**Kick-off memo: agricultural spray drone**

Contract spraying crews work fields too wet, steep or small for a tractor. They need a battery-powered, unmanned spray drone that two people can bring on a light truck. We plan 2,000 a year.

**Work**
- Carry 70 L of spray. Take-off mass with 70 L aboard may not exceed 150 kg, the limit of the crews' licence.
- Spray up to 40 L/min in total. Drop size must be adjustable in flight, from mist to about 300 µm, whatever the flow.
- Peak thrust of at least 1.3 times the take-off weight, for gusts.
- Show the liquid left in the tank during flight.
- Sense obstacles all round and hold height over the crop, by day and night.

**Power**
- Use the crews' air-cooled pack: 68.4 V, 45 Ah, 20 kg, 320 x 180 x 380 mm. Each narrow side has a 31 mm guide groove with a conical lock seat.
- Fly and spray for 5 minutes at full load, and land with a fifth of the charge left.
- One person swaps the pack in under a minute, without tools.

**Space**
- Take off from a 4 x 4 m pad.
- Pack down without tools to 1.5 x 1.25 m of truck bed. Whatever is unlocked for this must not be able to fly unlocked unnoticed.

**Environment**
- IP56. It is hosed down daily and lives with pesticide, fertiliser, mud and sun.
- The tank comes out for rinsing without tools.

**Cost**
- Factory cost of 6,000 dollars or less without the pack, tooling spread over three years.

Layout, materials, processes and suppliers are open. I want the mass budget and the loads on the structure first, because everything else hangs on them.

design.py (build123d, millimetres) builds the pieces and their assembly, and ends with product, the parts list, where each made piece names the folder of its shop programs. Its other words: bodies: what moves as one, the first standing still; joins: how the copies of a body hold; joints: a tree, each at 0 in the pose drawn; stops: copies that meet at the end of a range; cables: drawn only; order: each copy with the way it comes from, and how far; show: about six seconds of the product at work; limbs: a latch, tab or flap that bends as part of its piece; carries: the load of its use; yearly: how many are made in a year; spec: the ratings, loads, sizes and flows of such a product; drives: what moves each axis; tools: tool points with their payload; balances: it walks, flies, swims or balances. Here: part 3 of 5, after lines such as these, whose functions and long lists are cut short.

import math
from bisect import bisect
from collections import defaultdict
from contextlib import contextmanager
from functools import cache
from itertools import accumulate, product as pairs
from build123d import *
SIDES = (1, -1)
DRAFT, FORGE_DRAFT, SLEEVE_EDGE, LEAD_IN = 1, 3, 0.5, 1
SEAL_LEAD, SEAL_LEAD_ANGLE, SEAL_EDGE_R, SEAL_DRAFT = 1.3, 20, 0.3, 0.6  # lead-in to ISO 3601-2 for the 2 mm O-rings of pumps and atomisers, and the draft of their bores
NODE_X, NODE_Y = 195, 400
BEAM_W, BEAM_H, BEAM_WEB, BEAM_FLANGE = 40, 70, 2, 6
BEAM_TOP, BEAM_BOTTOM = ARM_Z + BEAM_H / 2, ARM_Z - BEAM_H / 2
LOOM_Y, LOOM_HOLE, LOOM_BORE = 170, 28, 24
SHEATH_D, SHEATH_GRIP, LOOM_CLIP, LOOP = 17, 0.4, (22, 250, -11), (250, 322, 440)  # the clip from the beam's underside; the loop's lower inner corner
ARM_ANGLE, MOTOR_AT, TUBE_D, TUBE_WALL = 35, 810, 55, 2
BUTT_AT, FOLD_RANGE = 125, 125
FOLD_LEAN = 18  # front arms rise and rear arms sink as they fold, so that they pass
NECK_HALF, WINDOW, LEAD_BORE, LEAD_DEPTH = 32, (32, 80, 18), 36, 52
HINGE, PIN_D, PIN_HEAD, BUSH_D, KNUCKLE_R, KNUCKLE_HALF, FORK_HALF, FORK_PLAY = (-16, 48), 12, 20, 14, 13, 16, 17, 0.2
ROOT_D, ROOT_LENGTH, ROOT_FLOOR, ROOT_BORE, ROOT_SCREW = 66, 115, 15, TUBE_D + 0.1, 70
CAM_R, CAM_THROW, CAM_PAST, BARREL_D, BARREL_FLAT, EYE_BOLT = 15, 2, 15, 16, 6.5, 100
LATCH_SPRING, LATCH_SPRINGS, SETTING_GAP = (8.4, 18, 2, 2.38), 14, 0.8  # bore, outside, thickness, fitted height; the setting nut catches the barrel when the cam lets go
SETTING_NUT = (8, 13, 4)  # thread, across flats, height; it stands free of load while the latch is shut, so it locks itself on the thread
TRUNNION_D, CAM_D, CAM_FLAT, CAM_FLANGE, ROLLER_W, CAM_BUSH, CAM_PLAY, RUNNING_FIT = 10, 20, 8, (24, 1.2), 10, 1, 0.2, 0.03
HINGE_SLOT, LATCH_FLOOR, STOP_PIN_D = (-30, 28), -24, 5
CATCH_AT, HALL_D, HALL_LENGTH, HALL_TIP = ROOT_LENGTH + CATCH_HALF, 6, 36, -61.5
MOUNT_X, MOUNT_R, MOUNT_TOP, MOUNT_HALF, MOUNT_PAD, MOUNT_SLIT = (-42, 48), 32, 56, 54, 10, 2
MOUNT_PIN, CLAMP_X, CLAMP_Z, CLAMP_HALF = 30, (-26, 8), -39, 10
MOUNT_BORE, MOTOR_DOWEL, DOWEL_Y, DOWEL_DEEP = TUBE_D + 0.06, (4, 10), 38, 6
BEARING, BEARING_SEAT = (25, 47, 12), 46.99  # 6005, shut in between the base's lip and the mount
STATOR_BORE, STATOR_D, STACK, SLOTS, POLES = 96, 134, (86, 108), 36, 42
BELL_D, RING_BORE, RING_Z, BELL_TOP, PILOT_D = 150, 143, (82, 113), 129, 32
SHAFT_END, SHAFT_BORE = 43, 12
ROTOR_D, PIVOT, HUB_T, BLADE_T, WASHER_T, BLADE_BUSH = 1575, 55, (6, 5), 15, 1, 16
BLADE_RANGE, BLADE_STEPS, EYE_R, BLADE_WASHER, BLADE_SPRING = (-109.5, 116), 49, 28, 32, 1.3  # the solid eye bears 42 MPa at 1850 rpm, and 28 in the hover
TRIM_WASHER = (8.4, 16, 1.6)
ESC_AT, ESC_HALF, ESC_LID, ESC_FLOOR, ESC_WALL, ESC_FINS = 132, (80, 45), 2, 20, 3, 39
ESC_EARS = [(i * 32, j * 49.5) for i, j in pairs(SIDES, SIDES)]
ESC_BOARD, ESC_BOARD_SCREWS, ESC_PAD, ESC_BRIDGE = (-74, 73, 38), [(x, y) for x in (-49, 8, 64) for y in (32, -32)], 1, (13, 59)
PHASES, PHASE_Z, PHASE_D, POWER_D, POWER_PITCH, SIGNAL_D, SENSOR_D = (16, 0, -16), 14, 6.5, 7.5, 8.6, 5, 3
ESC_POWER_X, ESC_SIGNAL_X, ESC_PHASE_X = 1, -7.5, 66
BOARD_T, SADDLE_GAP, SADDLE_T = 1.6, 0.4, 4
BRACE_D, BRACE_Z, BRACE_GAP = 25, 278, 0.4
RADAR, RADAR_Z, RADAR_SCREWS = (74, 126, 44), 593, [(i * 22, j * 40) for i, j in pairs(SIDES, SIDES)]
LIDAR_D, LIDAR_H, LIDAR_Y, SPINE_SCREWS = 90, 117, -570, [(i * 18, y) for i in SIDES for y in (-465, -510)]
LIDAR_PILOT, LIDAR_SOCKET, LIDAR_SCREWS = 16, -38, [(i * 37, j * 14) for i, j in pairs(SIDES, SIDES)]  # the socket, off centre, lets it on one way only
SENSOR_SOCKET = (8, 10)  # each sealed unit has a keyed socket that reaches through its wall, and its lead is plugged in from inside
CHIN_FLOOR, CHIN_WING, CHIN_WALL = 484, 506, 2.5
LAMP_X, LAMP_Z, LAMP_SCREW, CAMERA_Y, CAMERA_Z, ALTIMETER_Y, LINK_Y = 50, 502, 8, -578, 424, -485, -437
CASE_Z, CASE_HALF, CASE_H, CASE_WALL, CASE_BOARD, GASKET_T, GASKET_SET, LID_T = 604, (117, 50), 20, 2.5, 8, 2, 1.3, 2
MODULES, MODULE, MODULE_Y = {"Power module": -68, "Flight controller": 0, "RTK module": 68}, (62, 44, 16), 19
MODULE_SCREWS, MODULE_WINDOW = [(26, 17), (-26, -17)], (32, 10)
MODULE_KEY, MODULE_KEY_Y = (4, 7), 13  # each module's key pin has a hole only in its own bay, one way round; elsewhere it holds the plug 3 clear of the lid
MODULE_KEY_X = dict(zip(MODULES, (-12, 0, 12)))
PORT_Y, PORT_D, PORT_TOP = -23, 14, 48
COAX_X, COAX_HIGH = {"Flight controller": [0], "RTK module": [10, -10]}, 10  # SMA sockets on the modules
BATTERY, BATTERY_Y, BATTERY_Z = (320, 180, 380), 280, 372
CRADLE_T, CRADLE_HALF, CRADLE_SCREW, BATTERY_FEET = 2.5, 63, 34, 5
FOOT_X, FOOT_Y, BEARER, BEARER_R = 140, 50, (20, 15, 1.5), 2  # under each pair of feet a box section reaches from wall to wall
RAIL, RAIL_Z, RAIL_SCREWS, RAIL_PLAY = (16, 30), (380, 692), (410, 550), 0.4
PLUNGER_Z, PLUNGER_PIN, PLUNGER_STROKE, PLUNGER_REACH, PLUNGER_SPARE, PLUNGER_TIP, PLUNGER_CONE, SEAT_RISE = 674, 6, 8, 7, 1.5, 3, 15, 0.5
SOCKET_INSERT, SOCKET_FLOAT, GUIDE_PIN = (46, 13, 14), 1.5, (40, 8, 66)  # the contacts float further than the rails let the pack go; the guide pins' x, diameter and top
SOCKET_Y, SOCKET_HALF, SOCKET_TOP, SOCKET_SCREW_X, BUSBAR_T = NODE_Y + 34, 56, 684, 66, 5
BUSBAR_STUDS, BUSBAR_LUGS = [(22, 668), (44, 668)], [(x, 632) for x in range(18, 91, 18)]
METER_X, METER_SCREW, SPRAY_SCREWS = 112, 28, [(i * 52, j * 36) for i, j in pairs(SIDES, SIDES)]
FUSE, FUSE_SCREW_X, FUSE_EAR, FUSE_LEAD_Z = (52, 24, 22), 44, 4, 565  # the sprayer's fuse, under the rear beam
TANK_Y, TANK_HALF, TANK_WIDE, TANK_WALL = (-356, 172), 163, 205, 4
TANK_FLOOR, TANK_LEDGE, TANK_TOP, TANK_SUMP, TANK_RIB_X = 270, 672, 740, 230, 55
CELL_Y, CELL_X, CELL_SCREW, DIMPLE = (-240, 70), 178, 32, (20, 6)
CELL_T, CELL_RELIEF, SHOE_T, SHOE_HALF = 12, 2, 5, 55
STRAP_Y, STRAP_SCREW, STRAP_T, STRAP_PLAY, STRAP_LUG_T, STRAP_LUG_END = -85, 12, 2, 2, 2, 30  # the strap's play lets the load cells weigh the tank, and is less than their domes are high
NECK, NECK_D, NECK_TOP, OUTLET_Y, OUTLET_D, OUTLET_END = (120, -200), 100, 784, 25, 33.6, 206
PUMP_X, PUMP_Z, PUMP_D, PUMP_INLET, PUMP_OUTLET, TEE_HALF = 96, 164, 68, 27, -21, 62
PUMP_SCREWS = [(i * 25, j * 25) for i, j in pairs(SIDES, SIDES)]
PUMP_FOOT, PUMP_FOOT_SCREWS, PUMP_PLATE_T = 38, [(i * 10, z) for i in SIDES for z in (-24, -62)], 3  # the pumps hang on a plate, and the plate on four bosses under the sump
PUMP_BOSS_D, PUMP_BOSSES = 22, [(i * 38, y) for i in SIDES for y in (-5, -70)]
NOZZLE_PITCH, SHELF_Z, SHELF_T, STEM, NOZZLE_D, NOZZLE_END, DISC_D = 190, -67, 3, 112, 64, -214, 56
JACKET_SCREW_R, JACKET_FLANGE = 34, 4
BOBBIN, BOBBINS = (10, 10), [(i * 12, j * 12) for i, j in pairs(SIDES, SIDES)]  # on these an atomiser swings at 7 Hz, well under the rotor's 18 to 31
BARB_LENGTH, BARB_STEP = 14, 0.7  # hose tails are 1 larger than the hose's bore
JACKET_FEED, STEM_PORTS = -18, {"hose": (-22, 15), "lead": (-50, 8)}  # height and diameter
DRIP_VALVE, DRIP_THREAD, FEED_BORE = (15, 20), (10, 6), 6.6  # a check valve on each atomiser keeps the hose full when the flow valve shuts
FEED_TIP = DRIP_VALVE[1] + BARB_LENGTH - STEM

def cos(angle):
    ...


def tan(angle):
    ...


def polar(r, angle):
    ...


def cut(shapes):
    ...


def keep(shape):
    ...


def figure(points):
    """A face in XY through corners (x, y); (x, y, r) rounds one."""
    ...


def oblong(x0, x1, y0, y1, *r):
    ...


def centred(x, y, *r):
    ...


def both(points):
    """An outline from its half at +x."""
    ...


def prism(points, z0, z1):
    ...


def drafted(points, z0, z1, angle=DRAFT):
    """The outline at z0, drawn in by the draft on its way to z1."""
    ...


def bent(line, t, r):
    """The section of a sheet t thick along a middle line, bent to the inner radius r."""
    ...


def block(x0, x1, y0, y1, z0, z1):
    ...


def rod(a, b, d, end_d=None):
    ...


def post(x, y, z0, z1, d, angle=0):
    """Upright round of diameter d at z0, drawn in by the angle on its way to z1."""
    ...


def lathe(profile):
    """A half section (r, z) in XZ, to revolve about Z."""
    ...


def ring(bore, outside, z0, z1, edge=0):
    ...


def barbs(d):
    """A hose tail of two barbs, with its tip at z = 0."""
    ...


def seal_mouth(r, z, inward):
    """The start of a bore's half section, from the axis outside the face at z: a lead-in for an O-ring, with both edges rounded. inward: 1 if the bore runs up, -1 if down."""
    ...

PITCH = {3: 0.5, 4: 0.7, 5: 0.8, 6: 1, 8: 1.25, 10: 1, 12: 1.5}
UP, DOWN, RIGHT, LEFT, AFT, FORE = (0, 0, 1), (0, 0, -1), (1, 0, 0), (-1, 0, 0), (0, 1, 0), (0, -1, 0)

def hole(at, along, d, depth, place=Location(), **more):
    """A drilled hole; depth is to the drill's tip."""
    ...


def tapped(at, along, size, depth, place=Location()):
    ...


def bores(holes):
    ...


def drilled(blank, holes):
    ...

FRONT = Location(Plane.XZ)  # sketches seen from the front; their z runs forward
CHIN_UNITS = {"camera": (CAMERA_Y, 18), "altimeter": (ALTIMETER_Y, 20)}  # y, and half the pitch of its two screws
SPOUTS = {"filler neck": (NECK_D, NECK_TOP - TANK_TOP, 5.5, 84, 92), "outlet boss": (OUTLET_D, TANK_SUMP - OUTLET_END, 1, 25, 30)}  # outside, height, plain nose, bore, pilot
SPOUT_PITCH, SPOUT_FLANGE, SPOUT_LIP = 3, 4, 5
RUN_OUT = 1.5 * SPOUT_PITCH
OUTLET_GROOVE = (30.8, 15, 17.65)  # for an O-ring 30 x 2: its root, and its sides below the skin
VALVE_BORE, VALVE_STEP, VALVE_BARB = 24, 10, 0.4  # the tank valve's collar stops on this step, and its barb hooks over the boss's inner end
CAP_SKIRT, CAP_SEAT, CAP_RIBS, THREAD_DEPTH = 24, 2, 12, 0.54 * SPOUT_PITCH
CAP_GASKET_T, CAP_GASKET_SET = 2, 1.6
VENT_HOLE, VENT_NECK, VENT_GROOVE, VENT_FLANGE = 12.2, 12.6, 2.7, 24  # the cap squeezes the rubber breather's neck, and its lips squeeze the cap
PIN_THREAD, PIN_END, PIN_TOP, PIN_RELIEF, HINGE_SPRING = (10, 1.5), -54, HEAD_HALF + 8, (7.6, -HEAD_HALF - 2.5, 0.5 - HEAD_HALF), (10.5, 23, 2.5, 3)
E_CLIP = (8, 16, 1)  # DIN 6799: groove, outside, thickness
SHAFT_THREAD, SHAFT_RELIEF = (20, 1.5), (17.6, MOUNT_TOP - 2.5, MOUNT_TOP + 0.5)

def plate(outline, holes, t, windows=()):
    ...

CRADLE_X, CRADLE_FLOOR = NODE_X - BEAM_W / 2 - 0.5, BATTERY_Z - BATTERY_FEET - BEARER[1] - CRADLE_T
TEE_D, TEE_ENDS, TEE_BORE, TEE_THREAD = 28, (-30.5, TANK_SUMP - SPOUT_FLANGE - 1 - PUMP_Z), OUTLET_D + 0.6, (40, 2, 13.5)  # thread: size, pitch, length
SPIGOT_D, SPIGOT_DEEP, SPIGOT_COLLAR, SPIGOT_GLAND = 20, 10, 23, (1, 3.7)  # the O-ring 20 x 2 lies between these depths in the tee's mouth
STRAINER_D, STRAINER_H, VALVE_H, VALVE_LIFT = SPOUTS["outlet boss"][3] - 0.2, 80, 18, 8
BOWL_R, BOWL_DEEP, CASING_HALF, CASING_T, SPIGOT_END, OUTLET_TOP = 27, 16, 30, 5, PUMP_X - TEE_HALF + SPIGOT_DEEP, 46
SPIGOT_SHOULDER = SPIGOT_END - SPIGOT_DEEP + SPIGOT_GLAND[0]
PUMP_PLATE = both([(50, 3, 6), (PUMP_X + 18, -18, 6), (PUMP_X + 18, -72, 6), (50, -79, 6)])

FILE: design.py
PUMP_FEET = [(i * PUMP_X + x, OUTLET_Y - PUMP_INLET + z) for i in SIDES for x, z in PUMP_FOOT_SCREWS]
PUMP_PLATE_HOLES = [*((x, y, 4.5) for x, y in PUMP_FEET), *((x, y, 5) for x, y in PUMP_BOSSES)]


@cache
def make_pump_plate():
    return plate(PUMP_PLATE, PUMP_PLATE_HOLES, PUMP_PLATE_T)


def tee_cores():
    """The barrel's bore with its lead-in, and the two ways of the run."""
    (bottom, top), r, gland, floor = TEE_ENDS, TEE_BORE / 2, SPIGOT_COLLAR / 2 + 0.1, TEE_HALF - SPIGOT_GLAND[1]
    barrel = Solid.revolve(lathe([(0, bottom), (r - (top - bottom) * tan(0.55), bottom), (r, top - 2), (r + 0.6, top), (0, top)]), 360, Axis.Z)
    run = Solid.revolve(lathe([(0, 0), (SPIGOT_D / 2 - 0.4, 0), (SPIGOT_D / 2 + 0.2, floor), (gland, floor), (gland + 0.04, TEE_HALF - 0.8), (gland + 0.4, TEE_HALF), (0, TEE_HALF)]), 360, Axis.Z)
    return barrel, [Rot(0, i * 90, 0) * run for i in SIDES]


@cache
def make_outlet_tee():
    (bottom, top), r, (barrel, runs) = TEE_ENDS, TEE_THREAD[0] / 2, tee_cores()
    with BuildPart() as tee:
        revolve(lathe([(0, bottom), (r - 1.6, bottom), (r - 1.6, bottom + 2.4), (r, bottom + 4), (r, top), (0, top)]), Axis.Z)
        add(rod((-TEE_HALF, 0, 0), (TEE_HALF, 0, 0), TEE_D))
        cut([barrel, *runs])
    return tee.part


BOWL_CAP_SKIRT, BOWL_CAP_FLOOR = 12, -CAP_GASKET_SET - 3.5
BOWL_CAP_THREAD = (BOWL_CAP_SKIRT, 1.5 * TEE_THREAD[1] - CAP_GASKET_SET)
BOWL_CAP_MOUTH = TEE_THREAD[1]  # countersunk so deep, it clears the run-out of the tee's thread, and the cap seats on its gasket


@cache
def strainer_cap_moulding():  # z = 0 on the tee's lower end
    r, core = TEE_THREAD[0] / 2, TEE_THREAD[0] / 2 - 0.54 * TEE_THREAD[1]
    with BuildPart() as cap:
        revolve(lathe([(0, -CAP_GASKET_SET), (core - 0.05, -CAP_GASKET_SET), (core + 0.1, BOWL_CAP_SKIRT - BOWL_CAP_MOUTH), (core + 0.1 + BOWL_CAP_MOUTH, BOWL_CAP_SKIRT),
                       (r + 3.5, BOWL_CAP_SKIRT), (r + 3.2, BOWL_CAP_FLOOR, 2), (0, BOWL_CAP_FLOOR)]), Axis.Z)
        with PolarLocations(r + 4, CAP_RIBS):
            add(drafted(centred(2, 1.4, 1), BOWL_CAP_SKIRT, -CAP_GASKET_SET))
    return cap.part


@cache
def make_strainer_cap():
    with BuildPart() as cap:
        add(strainer_cap_moulding())
        cut(post(0, 0, *BOWL_CAP_THREAD, TEE_THREAD[0]))
    return cap.part


CASING_WEB = both([(SPIGOT_COLLAR / 2 + 0.7, 0), (SPIGOT_COLLAR / 2 + 0.2, PUMP_INLET)])  # under the inlet

def casing_cores():
    """The bowl with its lead-in, eye and outlet, and the inlet that meets the eye."""
    bore = lathe([*seal_mouth(BOWL_R, 0, 1), (BOWL_R - BOWL_DEEP * tan(SEAL_DRAFT), BOWL_DEEP), (0, BOWL_DEEP)])
    bowl = [Solid.revolve(bore, 360, Axis.Z), post(0, 0, BOWL_DEEP, PUMP_INLET + 8.5, 17.5, DRAFT), post(PUMP_OUTLET, 0, BOWL_DEEP, OUTLET_TOP, 9.4, 0.6)]
    bowl += [drafted(oblong(6, 25.2, j * 5.5, j * 9, 1), BOWL_DEEP, BOWL_DEEP + 3) for j in SIDES]
    return bowl, rod((SPIGOT_END, 0, PUMP_INLET), (0, 0, PUMP_INLET), 16, 15)


@cache
def make_pump_casing():  # z runs aft from the motor's face, x toward the tee
    with BuildPart() as casing:
        add([drafted(centred(CASING_HALF + 0.5, CASING_HALF + 0.5, 5.5), 0, CASING_T), post(0, 0, 0, BOWL_DEEP + 3, 2 * CASING_HALF, DRAFT)])
        add([post(0, 0, BOWL_DEEP, PUMP_INLET + 12, 24.6, DRAFT), post(PUMP_OUTLET, 0, BOWL_DEEP, OUTLET_TOP - BARB_LENGTH, 14, DRAFT), Pos(PUMP_OUTLET, 0, OUTLET_TOP) * barbs(13)])
        add([rod((0, 0, PUMP_INLET), (SPIGOT_SHOULDER, 0, PUMP_INLET), SPIGOT_COLLAR), rod((SPIGOT_SHOULDER, 0, PUMP_INLET), (SPIGOT_END, 0, PUMP_INLET), SPIGOT_D, SPIGOT_D - 0.3)])
        add(Plane.YZ * prism(CASING_WEB, 0, 50) & post(0, 0, 0, PUMP_INLET, 2 * CASING_HALF - 1, DRAFT))
        bowl, inlet = casing_cores()
        cut([*bowl, inlet, *(post(x, y, 0, CASING_T, 4.5, 0.6) for x, y in PUMP_SCREWS)])
    return casing.part


def flatted(d, z0, z1):
    """A motor shaft's end with its driving flat."""
    return post(0, 0, z0, z1, d) - block(d / 2 - 1, d, -d, d, z0, z1)


SMALL_SHAFT, IMPELLER_Z, IMPELLER_D, VANES = 8, 6, 42, 6


@cache
def make_impeller():
    top = BOWL_DEEP - 0.7
    with BuildPart() as impeller:
        add([post(0, 0, IMPELLER_Z, IMPELLER_Z + 2, IMPELLER_D, DRAFT), post(0, 0, IMPELLER_Z, IMPELLER_Z + 7, 12.4, DRAFT)])
        with PolarLocations(0, VANES):
            add(drafted(oblong(9, IMPELLER_D / 2 - 0.4, -0.9, 0.9, 0.6), IMPELLER_Z + 1, top))
        cut([flatted(SMALL_SHAFT + 0.05, IMPELLER_Z, IMPELLER_Z + 4.5), post(0, 0, IMPELLER_Z, top, 4.4)])
    return impeller.part


# ---- Atomisers

JACKET_SCREWS = [polar(JACKET_SCREW_R, angle) for angle in (60, 180, 300)]
STEM_TOP = -BOBBIN[1]
STEM_HOLES = [*(hole((30, 0, z), (-1, 0, 0), d, 13) for z, d in STEM_PORTS.values()), *(tapped((x, y, STEM_TOP), DOWN, 4, 11) for x, y in BOBBINS)]
STEM_BORE, STEM_WALL, STEM_FLANGE, JACKET_TOP, DISC_Z = 52.6, 2.5, 3.5, -STEM - JACKET_FLANGE, NOZZLE_END - 16


@cache
def stem_moulding():
    with BuildPart() as stem:
        add([post(0, 0, -STEM, STEM_TOP, STEM_BORE + 2 * STEM_WALL, 0.6), post(0, 0, -STEM, STEM_FLANGE - STEM, 2 * JACKET_SCREW_R + 7, DRAFT)])
        cut(post(0, 0, -STEM, STEM_TOP - STEM_WALL, STEM_BORE, 0.6))
        add([post(x, y, STEM_TOP - 1, STEM_TOP - 15, 8.6, DRAFT) for x, y in BOBBINS])
        cut([post(x, y, STEM_TOP, STEM_TOP - 12, 3, 0.5) for x, y in BOBBINS] + [post(x, y, -STEM, STEM_FLANGE - STEM, 3.2, 0.6) for x, y in JACKET_SCREWS])
    return stem.part


@cache
def make_atomiser_stem():
    return drilled(stem_moulding(), STEM_HOLES)


def jacket_line(wall):
    r = NOZZLE_D / 2 - wall
    return [(r, JACKET_TOP), (r - 0.9, NOZZLE_END + 14 + 0.6 * wall, 9 - wall), (10 - wall, NOZZLE_END + 2 + wall), (10 - wall - 0.1, NOZZLE_END)]


@cache
def make_atomiser_jacket():
    mouth, *bore = jacket_line(STEM_WALL)
    with BuildPart() as jacket:
        revolve(lathe([(0, JACKET_TOP), *jacket_line(0), (0, NOZZLE_END)]), Axis.Z)
        add([post(x, y, JACKET_TOP, JACKET_TOP - 12, 7, DRAFT) for x, y in JACKET_SCREWS])
        revolve(lathe([*seal_mouth(*mouth, -1), *bore, (0, NOZZLE_END)]), Axis.Z, mode=Mode.SUBTRACT)
        cut([post(x, y, JACKET_TOP, JACKET_TOP - 10, 2.4, 0.5) for x, y in JACKET_SCREWS])
    return jacket.part


DISC_RIBS = 18


@cache
def make_atomiser_disc():
    with BuildPart() as disc:
        add([post(0, 0, DISC_Z, DISC_Z + 2.5, DISC_D, DRAFT), post(0, 0, DISC_Z, DISC_Z + 9, 12.4, DRAFT)])
        with PolarLocations(0, DISC_RIBS):  # the grooves that guide the liquid lie between these ribs
            add(drafted(oblong(10, DISC_D / 2 - 5, -0.6, 0.6), DISC_Z + 2, DISC_Z + 4.5))
        with PolarLocations(DISC_D / 2 - 1.6, 2 * DISC_RIBS):  # teeth that break it up
            add(drafted(centred(1.1, 0.9), DISC_Z + 2, DISC_Z + 8))
        cut([flatted(SMALL_SHAFT + 0.05, DISC_Z + 4.5, DISC_Z + 10), post(0, 0, DISC_Z, DISC_Z + 5, 4.4)])
    return disc.part


# The bracket hangs from the controller's two lower screws, which lie at -y.
SHELF_FLANGE = -TUBE_D / 2 + SADDLE_GAP + SADDLE_T
SHELF_LINE = [(SHELF_FLANGE + SHELF_T / 2, -41), (SHELF_FLANGE + SHELF_T / 2, SHELF_Z + SHELF_T / 2), (24, SHELF_Z + SHELF_T / 2)]
SHELF_HALF, SHELF_EAR, SPLITTER_SCREW = NOZZLE_PITCH / 2 + 23, 44, 12
SHELF_PLAN = both([(SHELF_EAR, -30), (SHELF_EAR, SHELF_FLANGE + 2 * SHELF_T + 1), (SHELF_EAR + 4, SHELF_FLANGE + 2 * SHELF_T + 1), (SHELF_EAR + 14, -24, 4), (SHELF_HALF, -24, 11), (SHELF_HALF, 24, 11)])
SHELF_HOLES = [*((i * NOZZLE_PITCH / 2 + x, y, 4.5) for i in SIDES for x, y in BOBBINS), *((i * SPLITTER_SCREW, 0, 4.5) for i in SIDES)]
SHELF_EAR_HOLES = [(x, y, 5.5) for x, y in ESC_EARS if y < 0]


@cache
def make_nozzle_bracket():
    with BuildPart() as bracket:
        extrude(Plane.YZ * figure(bent(SHELF_LINE, SHELF_T, SHELF_T)), SHELF_EAR, both=True)
        add(prism([(p[0], SHELF_FLANGE + 2 * SHELF_T) if p[1] == -30 else p for p in SHELF_PLAN], SHELF_Z, SHELF_Z + SHELF_T))
        cut([post(x, y, SHELF_Z, SHELF_Z + SHELF_T, d) for x, y, d in SHELF_HOLES] + [FRONT * post(x, z, 0, 40, d) for x, z, d in SHELF_EAR_HOLES])
    return bracket.part


# ---- Standard parts

HEADS = {"ISO4762": {3: (5.5, 3), 4: (7, 4), 5: (8.5, 5), 6: (10, 6), 8: (13, 8)}, "ISO7380": {3: (5.7, 1.65), 4: (7.6, 2.2), 5: (9.5, 2.75), 6: (10.5, 3.3), 8: (14, 4.4)},
         "TAPPING": {2.9: (5.5, 2.4), 4.2: (8, 3.5)}}
LOCK_NUTS = {4: (7, 3.2, 5), 5: (8, 4.7, 6.2), 6: (10, 5.2, 7), 8: (13, 6.8, 9.2), 10: (16, 8.4, 11.4)}  # across flats, hexagon, overall


def hexagon(across):
    return [polar(across / 2 / cos(30), angle) for angle in range(0, 360, 60)]


@cache
def make_screw(standard, d, length):
    r, (across, high) = d / 2, HEADS[standard][d]
    head = [(across / 2, 0.9 * high), (0.45 * across, high)] if standard == "ISO4762" else [(across / 2, 0.2 * high), (0.4 * across, 0.65 * high), (0.22 * across, high)]
    tip = [(0.1 * d, -length), (r, 0.8 * d - length)] if standard == "TAPPING" else [(r - 0.1 * d, -length), (r, 0.1 * d - length)]
    with BuildPart() as screw:
        revolve(lathe([(0, -length), *tip, (r, 0), (across / 2, 0), *head, (0, high)]), Axis.Z)
        cut(prism(hexagon(d * (0.8 if standard == "ISO4762" else 0.55)), 0.45 * high, high))
    return screw.part


def hex_nut(d, across, high, overall):
    corner = across / 2 / cos(30)
    edge = (corner - across / 2) * tan(38)
    collar = [(0.47 * across, high), (0.4 * across, overall)] if overall > high else []
    with BuildPart() as nut:
        revolve(lathe([(d / 2, 0), (across / 2 - 0.05, 0), (corner + 0.1, edge), (corner + 0.1, high - edge), (across / 2 - 0.05, high), *collar, (d / 2, overall)]), Axis.Z)
        keep(prism(hexagon(across), 0, overall))
    return nut.part


@cache
def make_lock_nut(d):
    return hex_nut(d, *LOCK_NUTS[d])


@cache
def make_shaft_nut():
    return hex_nut(20, 30, 10, 10)


@cache
def make_stud_nut():
    return hex_nut(10, 16, 5, 5)


@cache
def make_setting_nut():
    return hex_nut(*SETTING_NUT, SETTING_NUT[2])


def turned(*profiles):
    with BuildPart() as part:
        for profile in profiles:
            revolve(profile, Axis.Z)
    return part.part


def unit(bodies, hollows=()):
    """The outside of a bought unit."""
    with BuildPart() as outside:
        add(bodies)
        if hollows:
            cut(hollows)
    return outside.part


def threads(holes):
    return [{"male": False, "d": h["tap"], "pitch": PITCH[h["tap"]], "from": h["at"], "to": tuple(Vector(h["at"]) + Vector(h["along"]) * h["tap_depth"])} for h in holes]


def thread(male, d, pitch, start, end):
    return {"male": male, "d": d, "pitch": pitch, "from": start, "to": end}


@cache
def make_bearing_inner_ring():
    return turned(ring(BEARING[0], 32, 0, BEARING[2]))


@cache
def make_bearing_outer_ring():
    return turned(ring(32.5, BEARING[1], 0, BEARING[2], 0.3))


@cache
def make_latch_pin():
    return turned(ring(0, 8.01, 0, 60, 0.8))


@cache
def make_stop_pin():
    return turned(ring(0, STOP_PIN_D + 0.01, 0, 60, 0.5))


@cache
def make_motor_dowel():
    return turned(ring(0, MOTOR_DOWEL[0] + 0.01, 0, MOTOR_DOWEL[1], 0.4))


def conical(bore, outside, t, high):
    """A disc spring as fitted, standing on its rim."""
    return turned(lathe([(bore / 2, high - t), (outside / 2, 0), (outside / 2, t), (bore / 2, high)]))


@cache
def make_spring_washer():
    return conical(*HINGE_SPRING)


@cache
def make_latch_spring():
    return conical(*LATCH_SPRING)


@cache
def make_hinge_bush():
    return turned(ring(PIN_D + 0.04, BUSH_D + 0.04, -12, 0), ring(PIN_D + 0.04, 20, 0, 1))


def lined_bush(bore):
    return turned(ring(bore + 0.02, bore + 2 * CAM_BUSH + 0.04, 0, ROLLER_W, 0.3))


@cache
def make_trunnion_bush():
    return lined_bush(TRUNNION_D)


@cache
def make_roller_bush():
    return lined_bush(CAM_D)


@cache
def make_e_clip():
    return unit(turned(ring(*E_CLIP[:2], 0, E_CLIP[2])), [block(0, E_CLIP[1], -3.5, 3.5, 0, E_CLIP[2])])


@cache
def make_eye_bolt():
    return unit([post(0, 0, -4.5, 4.5, 18), rod((0, 0, 0), (EYE_BOLT, 0, 0), 8)], [post(0, 0, -5, 5, 8.08)])


@cache
def make_hall_switch():
    return turned(ring(0, HALL_D, -HALL_LENGTH, 0, 0.3))


@cache
def make_hall_magnet():
    return turned(ring(0, 6, 0, 3))


@cache
def make_blade_washer():
    return turned(ring(BLADE_BUSH + 0.2, BLADE_WASHER, 0, WASHER_T))


@cache
def make_trim_washer():
    return turned(ring(*TRIM_WASHER[:2], 0, TRIM_WASHER[2]))


@cache
def make_blade_spring():
    return conical(BLADE_BUSH + 0.3, 31.5, 0.8, BLADE_SPRING)


@cache
def make_hinge_grommet():
    return turned(ring(SHEATH_D - SHEATH_GRIP, LEAD_BORE, -14, 0, 0.5))


@cache
def make_loom_clip():
    """Its screw is at the origin, under the beam."""
    x, y, z = LOOM_CLIP
    return unit([rod((x, -7.5, z), (x, 7.5, z), -2 * z - 0.2), prism(oblong(-7, x, -7.5, 7.5, 3), -1.6, 0)], [rod((x, -8, z), (x, 8, z), SHEATH_D - SHEATH_GRIP), post(0, 0, -2, 0, 5.3)])


PLUG_CORE = 8


def inline_plug(d, outside, length):
    """Both halves, with a lead's end in each."""
    return turned(ring(d, outside, -length / 2, length / 2, 0.4), ring(0, d, -PLUG_CORE, PLUG_CORE))


@cache
def make_phase_plug():
    """Both halves, with the three leads' ends in each; the chamfered side is its key."""
    half = PHASES[0] + 5
    return unit(prism([(-5, -half), (5, -half), (5, half - 4, 3), (0, half + 1, 3), (-5, half - 4, 3)], -15, 15), [post(0, y, k * PLUG_CORE, k * 15, PHASE_D) for y in PHASES for k in SIDES])


@cache
def make_power_plug():
    return inline_plug(POWER_D, 10, 40)


@cache
def make_link_plug():
    return inline_plug(SIGNAL_D, 9, 40)


@cache
def make_atomiser_plug():
    return inline_plug(SIGNAL_D, 10, 36)


SCREW_PLUG, SCREW_PLUG_KEYS = (10, 6, 20), {"Spray plug": 0, "Cell plug": 90, "Bus plug": 180, "Supply plug": 270}  # thread, its length, the length outside; the angle of its key


@cache
def make_screw_plug(key):
    d, deep, length = SCREW_PLUG
    body = lathe([(0, -deep), (d / 2, -deep), (d / 2, 0), (6, 0), (6, 7), (5, 8), (5, length - 5), (4.3, length), (0, length)])
    return unit([turned(body), Rot(0, 0, key) * block(4, 6, -1, 1, 7, length - 6)])


@cache
def make_rubber_bobbin():
    return unit([turned(ring(0, BOBBIN[0], -BOBBIN[1], 0)), post(0, 0, -BOBBIN[1], -BOBBIN[1] - 10, 4)], bores([BOBBIN_THREAD]))


BOBBIN_THREAD = tapped((0, 0, 0), DOWN, 4, 5.5)


@cache
def make_plunger_body():  # z = 0 on the rail's outer face
    top = PLUNGER_SPARE + PLUNGER_STROKE - 6
    inside = [(PLUNGER_PIN / 2 + 0.03, -RAIL[0]), (PLUNGER_PIN / 2 + 0.03, -9), (4.1, -9), (4.1, top), (2.03, top), (2.03, 10)]
    return unit([turned(lathe([*inside, (6, 10), (6, -RAIL[0])])), prism(hexagon(14), 0, 6) - post(0, 0, 0, 6, 10)])


@cache
def make_plunger_pin():
    r, tip = PLUNGER_PIN / 2, -RAIL[0] - PLUNGER_REACH
    knob = [(x, z + PLUNGER_SPARE, *rest) for x, z, *rest in [(r, -9), (4, -9), (4, -6), (2, -6), (2, 10), (7, 10), (7, 18, 3), (12.5, 22, 1.5), (12.5, 28, 3), (0, 28)]]
    return turned(lathe([(0, tip), (PLUNGER_TIP / 2, tip), (r, tip + (r - PLUNGER_TIP / 2) / tan(PLUNGER_CONE)), *knob]))


def hose_clamp(spigot):
    """With the end of the hose that it holds."""
    return turned(ring(spigot, spigot + 3, -BARB_LENGTH, 0), ring(spigot + 2, spigot + 4.2, -11.5, -4.5))


@cache
def make_hose_clamp():
    return hose_clamp(13)


@cache
def make_small_hose_clamp():
    return hose_clamp(10)


@cache
def make_cap_gasket():
    return turned(ring(SPOUTS["filler neck"][3], NECK_D - 3.4, 0, CAP_GASKET_T))


def grommet(bore, waist, lip, wall, rim):
    return turned(ring(bore, waist, 0, wall), ring(bore, lip, -rim, 0), ring(bore, lip, wall, wall + rim))


@cache
def make_beam_grommet():
    return grommet(LOOM_BORE, LOOM_HOLE, 34, BEAM_FLANGE, 2)


@cache
def make_lid_grommet():
    return grommet(LOOM_BORE - 3, LOOM_BORE, 29, ESC_LID, 2)


@cache
def make_lead_potting():
    leads = [post(x, y, -2, ESC_LID + 2, d) for x, y, d in [(ESC_SIGNAL_X, 0, SIGNAL_D), *((ESC_POWER_X, k * POWER_PITCH / 2, POWER_D) for k in SIDES)]]
    return unit(post(0, 0, -2, ESC_LID + 2, LOOM_BORE - 3), leads)


def gland(lead, wall):
    """A grommet that a hole of 8 squeezes onto its lead."""
    return turned(ring(lead, 8.2, -wall, 0), ring(lead, 9.4, -wall - 1.5, -wall, 0.5), ring(lead, 11, 0, 4.5, 0.6))


@cache
def make_phase_gland():
    return gland(PHASE_D, ESC_WALL + 0.3)


@cache
def make_stem_gland():
    return gland(SIGNAL_D, STEM_WALL + 0.4)


@cache
def make_outlet_ring():
    return Solid.make_torus(OUTLET_GROOVE[0] / 2 + 0.8, 1)


@cache
def make_spigot_ring():
    return Solid.make_torus(SPIGOT_D / 2 + 0.8, 1)


@cache
def make_strainer_gasket():
    return turned(ring(30, TEE_THREAD[0] - 2.5, 0, CAP_GASKET_T))


@cache
def make_pump_ring():  # stretched into its groove, as is the jacket's
    return Solid.make_torus(BOWL_R - 0.8, 1)


@cache
def make_jacket_ring():
    return Solid.make_torus(NOZZLE_D / 2 - STEM_WALL - 0.8, 1)


# ---- Bought units

def arm_tube(lean):
    """Along the arm from the butt face, with the controller's side at -y."""
    motor, across = MOTOR_AT - BUTT_AT, Rot(lean, 0, 0)
    return unit(rod((ROOT_FLOOR, 0, 0), (motor + MOUNT_X[1], 0, 0), TUBE_D),
                [rod((0, 0, 0), (MOTOR_AT, 0, 0), TUBE_D - 2 * TUBE_WALL), across * post(ROOT_SCREW, 0, -40, 40, 6.2), across * rod((CATCH_AT, -20, 0), (CATCH_AT, -40, 0), HALL_D + 0.2),
                 rod((motor + MOUNT_PIN, -40, 0), (motor + MOUNT_PIN, 40, 0), 5.2), rod((motor - ESC_AT, 0, 0), (motor - ESC_AT, -40, 0), 30)])


@cache
def make_right_arm_tube():
    return arm_tube(FOLD_LEAN)


@cache
def make_left_arm_tube():
    return arm_tube(-FOLD_LEAN)


@cache
def make_stator():
    with BuildPart() as stator:
        with BuildSketch(Plane.XY.offset(STACK[0])):
            Circle(STATOR_D / 2)
            Circle(STATOR_BORE / 2 - 0.04, mode=Mode.SUBTRACT)  # shrunk onto the base: it holds 250 N m
            with PolarLocations(STATOR_D / 2, SLOTS):
                Rectangle(5, 2.4, mode=Mode.SUBTRACT)
            with PolarLocations(0, SLOTS):  # air passes between the two coils of a slot
                cut(figure([(53, -0.3), (65, -1.2), (65, 1.2), (53, 0.3)]))
        extrude(amount=STACK[1] - STACK[0])
        with PolarLocations(0, SLOTS, 180 / SLOTS):  # end turns of the coils
            add([Plane.YZ * prism(both([(4.3, z), (4.3, z + k * 3), (2, z + k * 6)]), 53, 64) for z, k in zip(STACK, (-1, 1))])
    return stator.part


@cache
def make_magnet_ring():
    with BuildPart() as magnets:
        with BuildSketch(Plane.XY.offset(STACK[0])):
            Circle(RING_BORE / 2 - 0.04)
            Circle(STATOR_D / 2 + 0.6, mode=Mode.SUBTRACT)
            with PolarLocations(STATOR_D / 2, POLES):
                Rectangle(7, 1.2, mode=Mode.SUBTRACT)
        extrude(amount=STACK[1] - STACK[0])
    return magnets.part


@cache
def make_thermal_pad():
    return unit(prism(oblong(*ESC_BRIDGE, -ESC_BOARD[2], ESC_BOARD[2], 2), 0, ESC_PAD))


@cache
def make_arm_lamp():
    return unit(drafted(centred(6.5, 22, 5), 0, 11, 8))


LIDAR_THREADS = [tapped((x, y, 0), UP, 4, 8) for x, y in LIDAR_SCREWS]


def socket(toward, x=0, d=SENSOR_SOCKET[0]):
    """A unit's socket with its lead's plug in it."""
    return post(x, 0, 0, toward * SENSOR_SOCKET[1], d)


@cache
def make_lidar():
    r, pilot = LIDAR_D / 2, LIDAR_PILOT / 2 - 0.05
    dome = lathe([(0, -2.5), (pilot - 0.5, -2.5), (pilot, -2), (pilot, 0), (r + 3, 0), (r + 3, 4), (r, 9), (r, LIDAR_H, r - 4), (0, LIDAR_H)])
    return unit([turned(dome), socket(-1, LIDAR_SOCKET)], bores(LIDAR_THREADS))


RADAR_THREADS = [tapped((x, z, 0), UP, 4, 8) for x, z in RADAR_SCREWS]


@cache
def make_front_radar():
    return unit([prism(centred(RADAR[0] / 2, RADAR[1] / 2, 5), 0, RADAR[2]), socket(-1)], bores(RADAR_THREADS))


ALTIMETER_THREADS = [tapped((i * CHIN_UNITS["altimeter"][1], 0, 0), DOWN, 3, 7) for i in SIDES]
TAIL_RADAR_THREADS = [tapped((i * 30, 0, 0), UP, 3, 7) for i in SIDES]
LAMP_THREADS = [tapped((i * LAMP_SCREW, 0, 0), UP, 3, 6) for i in SIDES]
CAMERA_THREADS = [tapped((i * CHIN_UNITS["camera"][1], 0, 0), DOWN, 3, 6) for i in SIDES]


@cache
def make_altimeter():
    return unit([drafted(centred(34, 22, 6), 0, -20, 4), socket(1)], bores(ALTIMETER_THREADS))


@cache
def make_rear_radar():
    return unit([drafted(centred(48, 32, 8), 0, 20, 5), socket(-1)], bores(TAIL_RADAR_THREADS))


@cache
def make_headlamp():
    leds = [post(i * 5.5, j * 6.5, 9, 10.5, 9, 20) for i, j in pairs(SIDES, SIDES)]
    lip = [prism(oblong(-11, 11, -27, -14, 2), 0, 4), prism(oblong(-15, 15, -30, -25, 1.5), 0, 9)]  # its heat sink, which hangs below the chin
    return unit([prism(centred(13, 15.5, 4), 0, 9), *leds, *lip, socket(-1, d=5.6)], bores(LAMP_THREADS))


@cache
def make_antenna():
    return turned(lathe([(0, -10), (5, -10), (5, 0), (31, 0), (30.5, 26), (25, 46, 20), (23.5, 72, 9), (0, 72)]))


@cache
def make_link_antenna():
    return unit([post(0, 0, -9, 9, BRACE_D + 9), rod((0, 0, 0), (0, -34, 0), 15), rod((0, -34, 0), (0, -68, 0), 11, 9), rod((0, 0, 0), (0, 22, 0), 8)], [post(0, 0, -10, 10, BRACE_D)])


@cache
def make_camera_mount():
    drop = CAMERA_Z - CHIN_FLOOR
    cheeks = [Plane.YZ * prism(oblong(-15, 15, drop - 15, drop + 34, 14), i * 27, i * 35) for i in SIDES]
    return unit([prism(centred(25, 18, 6), -11, 0), post(0, 0, -28, -11, 30), block(-35, 35, -13, 13, drop + 24, drop + 34), *cheeks, socket(1)],
                [*bores(CAMERA_THREADS), *(rod((i * 27, 0, drop), (i * 32, 0, drop), 8.1) for i in SIDES)])


@cache
def make_camera():
    lenses = [rod((i * 13, 0, 0), (i * 13, -23, 0), 17) for i in SIDES] + [Pos(i * 16.5, 0, 0) * prism(centred(10, 11, 3), -48, 0) for i in SIDES]
    return unit([rod((-26.5, 0, 0), (26.5, 0, 0), 44), rod((-31.5, 0, 0), (31.5, 0, 0), 8), *lenses])


def module(name):
    x, y, high = MODULE[0] / 2, MODULE[1] / 2, MODULE[2]
    ears = [s for u, v in MODULE_SCREWS for s in (post(u, v, 0, 4, 3.4), block(u - math.copysign(4.5, u), u * 2, v - math.copysign(4.5, v), v * 2, 4, high))]
    coax = [s for u in COAX_X.get(name, ()) for s in (post(u, 0, high, high + 3, 6.35), Pos(u, 0, 0) * prism(hexagon(8), high + 3, high + COAX_HIGH))]
    key = Pos(MODULE_KEY_X[name], MODULE_KEY_Y, 0) * turned(ring(0, MODULE_KEY[0], -MODULE_KEY[1], 1, 0.5))
    return unit([prism(centred(x, y, 4), 0, high), prism(centred(MODULE_WINDOW[0] / 2 - 1, MODULE_WINDOW[1] / 2 - 1), -4, 0), key, *coax], ears)


@cache
def make_power_module():
    return module("Power module")


@cache
def make_flight_controller():
    return module("Flight controller")


@cache
def make_rtk_module():
    return module("RTK module")


@cache
def make_module_socket():
    return unit(prism(centred(MODULE_WINDOW[0] / 2, MODULE_WINDOW[1] / 2 - 1), 0, CASE_H + GASKET_SET + LID_T - 4 - CASE_BOARD - 1 - BOARD_T))


@cache
def make_clinch_nut_m3():
    return turned(ring(3, 4.2, -0.9, 0), ring(3, 6.3, 0, 1.5))


@cache
def make_clinch_nut_m4():
    return turned(ring(4, 5.4, -0.9, 0), ring(4, 7.9, 0, 2))


@cache
def make_port_plug(key):
    """A sealed six-pole board socket with its plug in it, which has one key that all share and one of its own."""
    high, r = PORT_TOP - CASE_BOARD - 1 - BOARD_T, PORT_D / 2
    body = lathe([(0, 0), (r, 0), (r, high - 16), (r - 1, high - 16), (r - 1, high - 6), (4, high), (0, high)])
    return unit([turned(body), *(Rot(0, 0, angle) * block(r - 2, r - 0.2, -0.8, 0.8, high - 16, high - 8) for angle in (-45, key))])


@cache
def make_battery():
    """Its floor is at z = 0; it carries a plug aft, a handle, cooling slots, and guide grooves with a conical seat for each plunger."""
    x, y, high = BATTERY[0] / 2, BATTERY[1] / 2, BATTERY[2]
    rail, plug, lock, aft = CRADLE_X - CRADLE_T - RAIL[0], SOCKET_TOP + 1.5 - BATTERY_Z, PLUNGER_Z + SEAT_RISE - BATTERY_Z, NODE_Y - BATTERY_Y
    seat_x = (rail, rail - PLUNGER_REACH - 2 * PLUNGER_SPARE)
    seat_d = [PLUNGER_TIP + 2 * SEAT_RISE - 0.04 + 2 * (u - rail + PLUNGER_REACH) * tan(PLUNGER_CONE) for u in seat_x]
    handle = FRONT * prism(bent(both([(75, high - 1), (75, high + 24)]), 12, 6), -11, 11)
    return unit([prism(centred(x, y, 16), 0, high), Pos(0, y + 14, 0) * prism(centred(60, 34, 6), plug, plug + 46), handle, *(post(i * FOOT_X, j * FOOT_Y, -BATTERY_FEET, 0, 22) for i, j in pairs(SIDES, SIDES))],
                [*(block(i * (rail - RAIL_PLAY), i * x, -RAIL[1] / 2 - RAIL_PLAY, RAIL[1] / 2 + RAIL_PLAY, 0, high) for i in SIDES), *(block(u - 4, u + 4, y - 3, y, 30, 200) for u in range(-120, 121, 20)),
                 *(rod(*((i * u, 0, lock) for u in seat_x), *seat_d) for i in SIDES), *(block(i * 26, i * 30, aft - 12, aft + 12, plug, plug + 24) for i in SIDES),
                 *(post(i * GUIDE_PIN[0], aft, plug, plug + 34, GUIDE_PIN[1] + 0.1) for i in SIDES)])


SOCKET_THREADS = [tapped((i * x, SOCKET_Y - NODE_Y, z - BEAM_TOP), (0, -1, 0), 6, 10) for x, z in BUSBAR_STUDS for i in SIDES]


@cache
def make_battery_socket():
    x, y, z = SOCKET_INSERT
    return unit([block(-SOCKET_HALF, SOCKET_HALF, -18, SOCKET_Y - NODE_Y, 0, SOCKET_TOP - BEAM_TOP), prism(centred(SOCKET_SCREW_X + 8, 14, 5), 0, 8)],
                [*bores(SOCKET_THREADS), *(post(i * SOCKET_SCREW_X, 0, 0, 8, 5.5) for i in SIDES), prism(centred(x + SOCKET_FLOAT, y + SOCKET_FLOAT, 3), z, SOCKET_TOP - BEAM_TOP)])


@cache
def make_socket_insert():
    """The socket's floating part, on braids: its guide pins find the pack before its blades do, and take the side load."""
    (x, y, z), (at, d, top) = SOCKET_INSERT, GUIDE_PIN
    pin = turned(lathe([(0, z), (d / 2, z), (d / 2, top - 5), (d / 2 - 2.5, top), (0, top)]))
    return unit([prism(centred(x, y, 2), z, SOCKET_TOP - BEAM_TOP), *(block(i * 26, i * 30, -11, 11, 30, 56) for i in SIDES), *(Pos(i * at, 0, 0) * pin for i in SIDES)])


@cache
def make_cable_lug():
    return unit([prism(oblong(-6, 6, -14, 6, 2), 0, 2), rod((0, -12, 5), (0, -28, 5), 10)], [post(0, 0, 0, 2, 5.3)])


@cache
def make_fuse_holder():
    return unit([prism(centred(FUSE[0] / 2, FUSE[1] / 2, 3), -FUSE[2], 0), prism(centred(FUSE_SCREW_X + 6, 7, 5), -FUSE_EAR, 0)], [post(i * FUSE_SCREW_X, 0, -FUSE_EAR, 0, 4.5) for i in SIDES])


SHOE_Z = TANK_LEDGE - SHOE_T - BEAM_TOP
CELL_THREAD = tapped((CELL_X - NODE_X, 0, SHOE_Z), DOWN, 8, 9)


@cache
def make_load_cell():
    """Its tongue stands clear of the beam, free to bend."""
    return unit([prism(oblong(-28, 14, -CELL_SCREW - 8, CELL_SCREW + 8, 5), 0, CELL_T), post(CELL_X - NODE_X, 0, CELL_T, SHOE_Z, 20)],
                [*(post(0, j * CELL_SCREW, 0, CELL_T, 5.5) for j in SIDES), *(block(-30, 4, j * 15, j * 19, 0, CELL_T) for j in SIDES), block(-30, 4, -15, 15, 0, CELL_RELIEF), *bores([CELL_THREAD])])

@cache
def make_load_button():
    """It clamps the shoe, and its dome locates the tank."""
    r, high = DIMPLE[0] - 2, DIMPLE[1] - 1
    return unit([Pos(0, 0, high - r) * Solid.make_sphere(r) & post(0, 0, 0, high, 24), post(0, 0, -SHOE_T - 8, 0, 8)], [prism(hexagon(5), 1, high)])


STRAP_HIGH, STRAP_LOW, STRAP_EDGE = TANK_TOP + STRAP_PLAY + STRAP_T / 2, BEAM_TOP - STRAP_T / 2, NODE_X + STRAP_LUG_END
STRAP_LINE = both([(STRAP_EDGE - 7, STRAP_LOW), (STRAP_EDGE + 5, STRAP_LOW), (TANK_WIDE + 2, STRAP_HIGH)])


@cache
def make_tank_strap():
    """Buckled, with a hook under each lug."""
    return unit([FRONT * prism(bent(STRAP_LINE, STRAP_T, 2), -12.5, 12.5), block(-28, 28, -17, 17, TANK_TOP + 1, TANK_TOP + 8)])


SPRAY, SPRAY_MID = (44, 46, 32), -18
SPRAY_PORTS = {  # plug, place, and the way it faces
    "link": ("Bus plug", (0, -SPRAY[1], SPRAY_MID), FORE), "radar": ("Bus plug", (0, SPRAY[1], SPRAY_MID), AFT),
    **{("supply", i): ("Supply plug", (i * BUSBAR_LUGS[0][0], SPRAY[1], SPRAY_MID), AFT) for i in SIDES},
    **{("valve", i): ("Spray plug", (i * SPRAY[0], 0, SPRAY_MID), (i, 0, 0)) for i in SIDES},
    **{("pump", i): ("Spray plug", (i * 20, -20, -SPRAY[2]), DOWN) for i in SIDES},
    **{("cell", i, k): ("Cell plug", (i * (33 - 16 * k), -SPRAY[1], SPRAY_MID), FORE) for i in SIDES for k in (0, 1)},
    **{("atomiser", i, k): ("Spray plug", (i * 22 + k * 11, 24, -SPRAY[2]), DOWN) for i, k in pairs(SIDES, SIDES)}}
SPRAY_THREADS = [tapped(at, tuple(-Vector(facing)), SCREW_PLUG[0], SCREW_PLUG[1] + 1) for plug, at, facing in SPRAY_PORTS.values()]


@cache
def make_spray_module():
    return unit([prism(centred(*SPRAY[:2], 4), -SPRAY[2], 0), prism(centred(59, SPRAY[1], 5), -4, 0)], [*(post(x, y, -4, 0, 4.5) for x, y in SPRAY_SCREWS), *bores(SPRAY_THREADS)])


METER_IN, METER_OUT, COUPLING, G38 = (0, -24, -44), (0, 42 + BARB_LENGTH + 4, -22), (10, 48), (16.66, 1.337)  # the coupling's thread, G3/8, and its length outside


def tail(tip, direction, d, length):
    """A barbed hose tail with its tip at a point."""
    foot = [post(0, 0, -length, -BARB_LENGTH, d + 1)] if length > BARB_LENGTH else []
    return [Plane(tip, z_dir=direction) * s for s in (barbs(d), *foot)]


@cache
def make_flow_valve():
    x, y, z = METER_IN
    return unit([prism(centred(20, 42, 6), z, 0), prism(centred(METER_SCREW + 7, 8, 4), -4, 0), post(0, 14, z, z - 30, 30), *tail(METER_OUT, AFT, 13, METER_OUT[1] - 42)],
                [*(post(i * METER_SCREW, 0, -4, 0, 4.5) for i in SIDES), post(x, y, z, z + COUPLING[0] + 2, G38[0]), post(x, y, -22, z, 9), rod((0, -28, -22), METER_OUT, 9)])


@cache
def make_hose_coupling():
    """Both halves; each shuts when they are parted, and the tank can then be lifted out."""
    deep, length = COUPLING
    return unit([post(0, 0, -deep, 0, G38[0]), prism(hexagon(22), 0, 7), turned(ring(0, 26, 7, 26, 1)), *tail((0, 0, length), UP, 13, length - 26)], [post(0, 0, -deep, length, 9)])


SPLITTER_THREADS, SPLITTER_Z = [tapped((i * SPLITTER_SCREW, 0, 0), DOWN, 4, 7) for i in SIDES], STEM_PORTS["hose"][0]


@cache
def make_hose_tee():
    z = SPLITTER_Z
    return unit([block(-18, 18, -9, 9, z - 9, 0), *(s for i in SIDES for s in tail((i * 32, 0, z), (i, 0, 0), 10, 14)), *tail((0, 26, z), AFT, 13, 17)],
                [*bores(SPLITTER_THREADS), rod((-32, 0, z), (32, 0, z), 6.6), rod((0, 0, z), (0, 26, z), 9)])


HOSE_D, HOSE_Z = 16, -TUBE_D / 2 - 11


@cache
def make_hose_clip():
    return unit([post(0, 0, -5, 5, TUBE_D + 4), post(0, HOSE_Z, -5, 5, HOSE_D + 5)], [post(0, 0, -5, 5, TUBE_D), post(0, HOSE_Z, -5, 5, HOSE_D + 1)])


@cache
def make_tank_vent():
    neck, flange = VENT_NECK / 2, VENT_FLANGE / 2
    return turned(lathe([(0, -7), (5, -7), (neck + 1, -VENT_GROOVE), (neck, -VENT_GROOVE), (neck, 0), (flange, 0), (flange, 5), (7, 10, 2), (0, 10)]))


@cache
def make_strainer():
    """Its cage, with a bar across its mouth for the valve's stem; the mesh in the windows is left out."""
    r = STRAINER_D / 2
    thimble = turned(lathe([(0, 0), (r, 0), (r, STRAINER_H - 0.6), (r - 0.6, STRAINER_H), (r - 1.2, STRAINER_H), (r - 1.2, 1), (0, 1)]))
    return unit([thimble, block(1 - r, r - 1, -1, 1, STRAINER_H - 4, STRAINER_H)], [Rot(0, 0, turn) * block(-15, 15, -7, 7, z, z + 31) for turn in (0, 90) for z in (3, 37)])


STRAINER_Z = PUMP_Z + TEE_ENDS[0] - CAP_GASKET_SET


@cache
def make_tank_valve():
    """Held open; z = 0 on the tank's floor."""
    r, collar, step, stem = VALVE_BORE / 2, STRAINER_D / 2, -TANK_WALL - VALVE_STEP, STRAINER_Z + STRAINER_H - TANK_SUMP - TANK_WALL
    body = lathe([(r - 2, -VALVE_H), (collar, -VALVE_H), (collar, step), (r, step), (r, 0), (r + VALVE_BARB, 0), (r + VALVE_BARB, 0.3), (r - 0.4, 2), (r - 2, 2)])
    return unit([turned(body), block(1 - r, r - 1, -1, 1, -VALVE_H, 3 - VALVE_H), post(0, 0, stem, VALVE_LIFT, 4), post(0, 0, VALVE_LIFT, VALVE_LIFT + 2, VALVE_BORE - 1)])


PUMP_END = -88
PUMP_THREADS = [*(tapped((x, y, 0), DOWN, 4, 9) for x, y in PUMP_SCREWS), *(tapped((x, PUMP_FOOT, z), FORE, 4, 9) for x, z in PUMP_FOOT_SCREWS),
                tapped((0, 0, PUMP_END), UP, SCREW_PLUG[0], SCREW_PLUG[1] + 1)]


def shaft_end(z, toward):
    return [tapped((0, 0, z), (0, 0, -toward), 4, 9)]


@cache
def make_pump_motor():
    spigot = lathe([(0, 0), (BOWL_R - 0.15, 0), (BOWL_R - 0.15, 1), (BOWL_R - 1.7, 1), (BOWL_R - 1.7, 3.7), (BOWL_R - 0.15, 3.7), (BOWL_R - 0.15, 5), (0, 5)])
    can = lathe([(0, PUMP_END), (18, PUMP_END), (18, -84), (PUMP_D / 2, -84, 8), (PUMP_D / 2, -8), (0, -8)])
    return unit([prism(centred(CASING_HALF + 1, CASING_HALF + 1, 6), -14, 0), turned(spigot), turned(can), block(-15, 15, 20, PUMP_FOOT, -68, -18)], [*bores(PUMP_THREADS), post(0, 0, -60, 5, SMALL_SHAFT + 0.1)])


@cache
def make_pump_shaft():
    return unit([post(0, 0, -59.9, IMPELLER_Z - 0.5, SMALL_SHAFT), flatted(SMALL_SHAFT, 0, IMPELLER_Z + 4.5)], bores(shaft_end(IMPELLER_Z + 4.5, 1)))


@cache
def make_atomiser_motor():
    """Its flange closes the wet jacket; the liquid passes through the flange and cools the can."""
    r, z = NOZZLE_D / 2 - STEM_WALL, JACKET_TOP
    case = lathe([(0, -STEM), (JACKET_SCREW_R + 3.5, -STEM), (JACKET_SCREW_R + 3.5, z), (r - 0.2, z), (r - 0.2, z - 1), (r - 1.7, z - 1), (r - 1.7, z - 3.7), (r - 0.2, z - 3.7), (r - 0.2, z - 5),
                  (14, z - 5), (14, z - 72, 3), (0, z - 72)])
    return unit(turned(case),
                [post(JACKET_FEED, 0, z - 5, -STEM, FEED_BORE), post(JACKET_FEED, 0, -STEM - DRIP_THREAD[1] - 1, -STEM, DRIP_THREAD[0]), post(0, 0, z - 72, z - 20, SMALL_SHAFT + 0.1), *(post(x, y, z, -STEM, 3.2) for x, y in JACKET_SCREWS)])


@cache
def make_drip_valve():
    """Drawn open; z = 0 on the motor's flange."""
    (d, high), tip = DRIP_VALVE, FEED_TIP + STEM
    return unit([post(0, 0, -DRIP_THREAD[1], 0, DRIP_THREAD[0]), turned(ring(0, d, 0, high - 6, 0.5)), prism(hexagon(13), high - 6, high), *tail((0, 0, tip), UP, 10, BARB_LENGTH)],
                [post(0, 0, -DRIP_THREAD[1], tip, FEED_BORE)])


@cache
def make_atomiser_shaft():
    return unit([post(0, 0, DISC_Z + 9.5, JACKET_TOP - 20.1, SMALL_SHAFT), flatted(SMALL_SHAFT, DISC_Z + 4.5, DISC_Z + 10)], bores(shaft_end(DISC_Z + 4.5, -1)))


# ---- The pieces

DARK, BLACK, GREY, ALLOY = "#3a3b3d", "black plastic", "#a9a59b plastic", "aluminium 6061-T6"
PIECES, A2 = {}, {"finish": "stainless steel", "material": "stainless steel 304"}


def made(material, finish, *names, **more):
    for name in names:
        PIECES[name] = {"folder": name.lower().replace(" ", "_"), "material": material, "finish": finish, **more}


def bought(name, what, finish=None, grams=None, **more):
    PIECES[name] = {"bought": what, **({"finish": finish} if finish else {}), **({"grams": grams} if grams else {}), **more}


made(ALLOY, "#26272a anodised aluminium", "Side beam", "Cross beam", "Right corner", "Left corner", "Arm root", "Motor mount")
made(ALLOY, "#55534f anodised aluminium", "Motor bell")
made(ALLOY, "aluminium", "Inner spacer", "Outer spacer")
made(ALLOY, "#2a2022 paint", "Landing frame", "Cross brace")
made("aluminium 6063-T6", "#26272a anodised aluminium", "Cradle bearer")
made("aluminium 7075-T6", "#3a3b3d anodised aluminium", "Hub plate", "Hub strap")
made("aluminium 5052-H32", "#26272a anodised aluminium", "Controller lid", "Bulkhead", "Sensor bracket", "Sensor strut", "Upper stay", "Lower stay", "Pump plate",
     "Interface lid", "Battery cradle", "Nozzle bracket", "Tank shoe", "Strap lug")
made("aluminium A380", "#2c2d30 paint", "Controller case", "Motor base", "Leg socket")
made("stainless steel 303", "stainless steel", "Blade bush", "Cam eccentric")
made("alloy steel 42CrMo4", "nickel steel", "Latch barrel")
made("alloy steel 42CrMo4", "nickel steel", "Hinge pin", threads=[thread(True, *PIN_THREAD, (0, 0, PIN_END), (0, 0, PIN_RELIEF[1]))])
made("stainless steel 304", "blackened steel", "Latch lever")
made("stainless steel 420", "blackened steel", "Latch plate")
made("stainless steel 420", "stainless steel", "Cam roller")
made("alloy steel 42CrMo4", "nickel steel", "Motor shaft", threads=[thread(True, *SHAFT_THREAD, (0, 0, SHAFT_END), (0, 0, SHAFT_RELIEF[1]))])
made("structural steel S355", "#55534f nickel steel", "Flux ring")
made("copper", "tin", "Busbar")
made("PA6-GF30", "#17181c plastic", "CW blade", "CCW blade", "Upper brace clamp", "Lower brace clamp")
made("PA6-GF30", DARK + " plastic", "Left pod shell", "Right pod shell", "Controller saddle")
made("ASA", "#23409c plastic", "Nose")
made("ASA", GREY, "Right shoulder", "Left shoulder", "Rear cover")
made("ASA", DARK + " plastic", "Chin")
made("PC-ABS V0", BLACK, "Interface case")
made("rubber EPDM", "black rubber", "Arm collar", "Cable comb", "Comb strip")
made("foam", "black rubber", "Interface gasket", "Nose pad")  # closed-cell EPDM
made("PC V0", BLACK, "Busbar guard")
made("PA6", BLACK, "Latch catch", "Loom guide")
made("FR4", "green", "Controller board", "Interface board")
made("HDPE", "#e6e2d2 plastic", "Tank")
made("HDPE", "#e6e2d2 plastic", "Filler neck", threads=[thread(True, NECK_D, SPOUT_PITCH, (0, 0, NECK_TOP - TANK_TOP), (0, 0, SPOUT_FLANGE + RUN_OUT))])
made("HDPE", "#e6e2d2 plastic", "Outlet boss", "Pump boss")
made("HDPE", "white plastic", "Battery rail")
made("PP", DARK + " plastic", "Tank cap", threads=[thread(False, NECK_D, SPOUT_PITCH, (0, 0, -CAP_SKIRT), (0, 0, CAP_SEAT - RUN_OUT))])
made("PP-GF30", BLACK, "Strainer cap", threads=[thread(False, *TEE_THREAD[:2], *((0, 0, z) for z in BOWL_CAP_THREAD))])
made("PP-GF30", BLACK, "Outlet tee", threads=[thread(True, *TEE_THREAD[:2], (0, 0, TEE_ENDS[0]), (0, 0, TEE_ENDS[0] + TEE_THREAD[2]))])
made("PP-GF30", BLACK, "Pump casing", "Impeller", "Atomiser disc")
made("PP-GF30", "#4a4a4c plastic", "Atomiser stem")
made("PP-GF30", GREY, "Atomiser jacket")
made("PA6-GF30", "#17181c plastic", "CW blade core", "CCW blade core")

for name in ("Right arm tube", "Left arm tube"):
    bought(name, f"carbon fibre tube {TUBE_D} x {TUBE_D - 2 * TUBE_WALL}, cut and drilled", "#2b2b2d plastic", 370, material="carbon fibre")
for name in ("Bearing inner ring", "Bearing outer ring"):
    bought(name, "BEARING 6005")
bought("Shaft nut", "thin all-metal lock nut M20x1.5", "zinc steel", threads=[thread(False, *SHAFT_THREAD, (0, 0, 0), (0, 0, 10))])
for size in ("M3", "M4"):
    bought("Clinch nut " + size, "CLINCH " + size)
bought("Stud nut", "ISO4035 M10", **A2)
bought("Setting nut", "thin two-way all-metal lock nut M8, zinc flake coated", "zinc steel", threads=[thread(False, 8, PITCH[8], (0, 0, 0), (0, 0, SETTING_NUT[2]))])
bought("Trim washer", "ISO7089 M8", **A2)
for name, d, grams in (("Latch pin", 8, 23), ("Stop pin", STOP_PIN_D, 9)):
    bought(name, f"hardened stainless dowel ISO 8734 {d} m6 x 60", "stainless steel", grams, material="stainless steel 420")
for size in ("M8", "M10"):
    bought("Lock nut " + size, "ISO10511 " + size, **A2)
bought("Motor dowel", "hardened stainless dowel ISO 8734 4 m6 x 10", "stainless steel", 1, material="stainless steel 420")
bought("Spring washer", "conical spring washer DIN 6796 M10, 23 x 10.5 x 2.5, free height 3.2", "stainless steel", 6, material="stainless spring steel 301")
bought("Latch spring", "conical spring washer DIN 6796 M8, 18 x 8.4 x 2, free height 2.6, zinc flake coated", "zinc steel", 3, material="spring steel")
bought("Blade spring", "disc spring DIN 2093 C31.5, 31.5 x 16.3 x 0.8, free height 1.85", "stainless steel", 4, material="stainless spring steel 301")
bought("Hall magnet", "MAGNET 6x3")
bought("Outlet ring", "ORING 30x2", material="rubber FKM")
bought("Spigot ring", "ORING 20x2", material="rubber FKM")
bought("Pump ring", "ORING 50x2", material="rubber FKM")
bought("Jacket ring", "ORING 55x2", material="rubber FKM")
bought("Hinge bush", "flanged bronze bush 12 x 14 x 12", "bronze", 6, material="phosphor bronze")
for name, d, grams in (("Trunnion bush", TRUNNION_D, 3), ("Roller bush", CAM_D, 5)):
    bought(name, f"PTFE-lined bronze plain bush {d} x {d + 2 * CAM_BUSH} x {ROLLER_W}", "bronze", grams, material="phosphor bronze")
bought("E-clip", f"DIN6799 {E_CLIP[0]}", **A2)
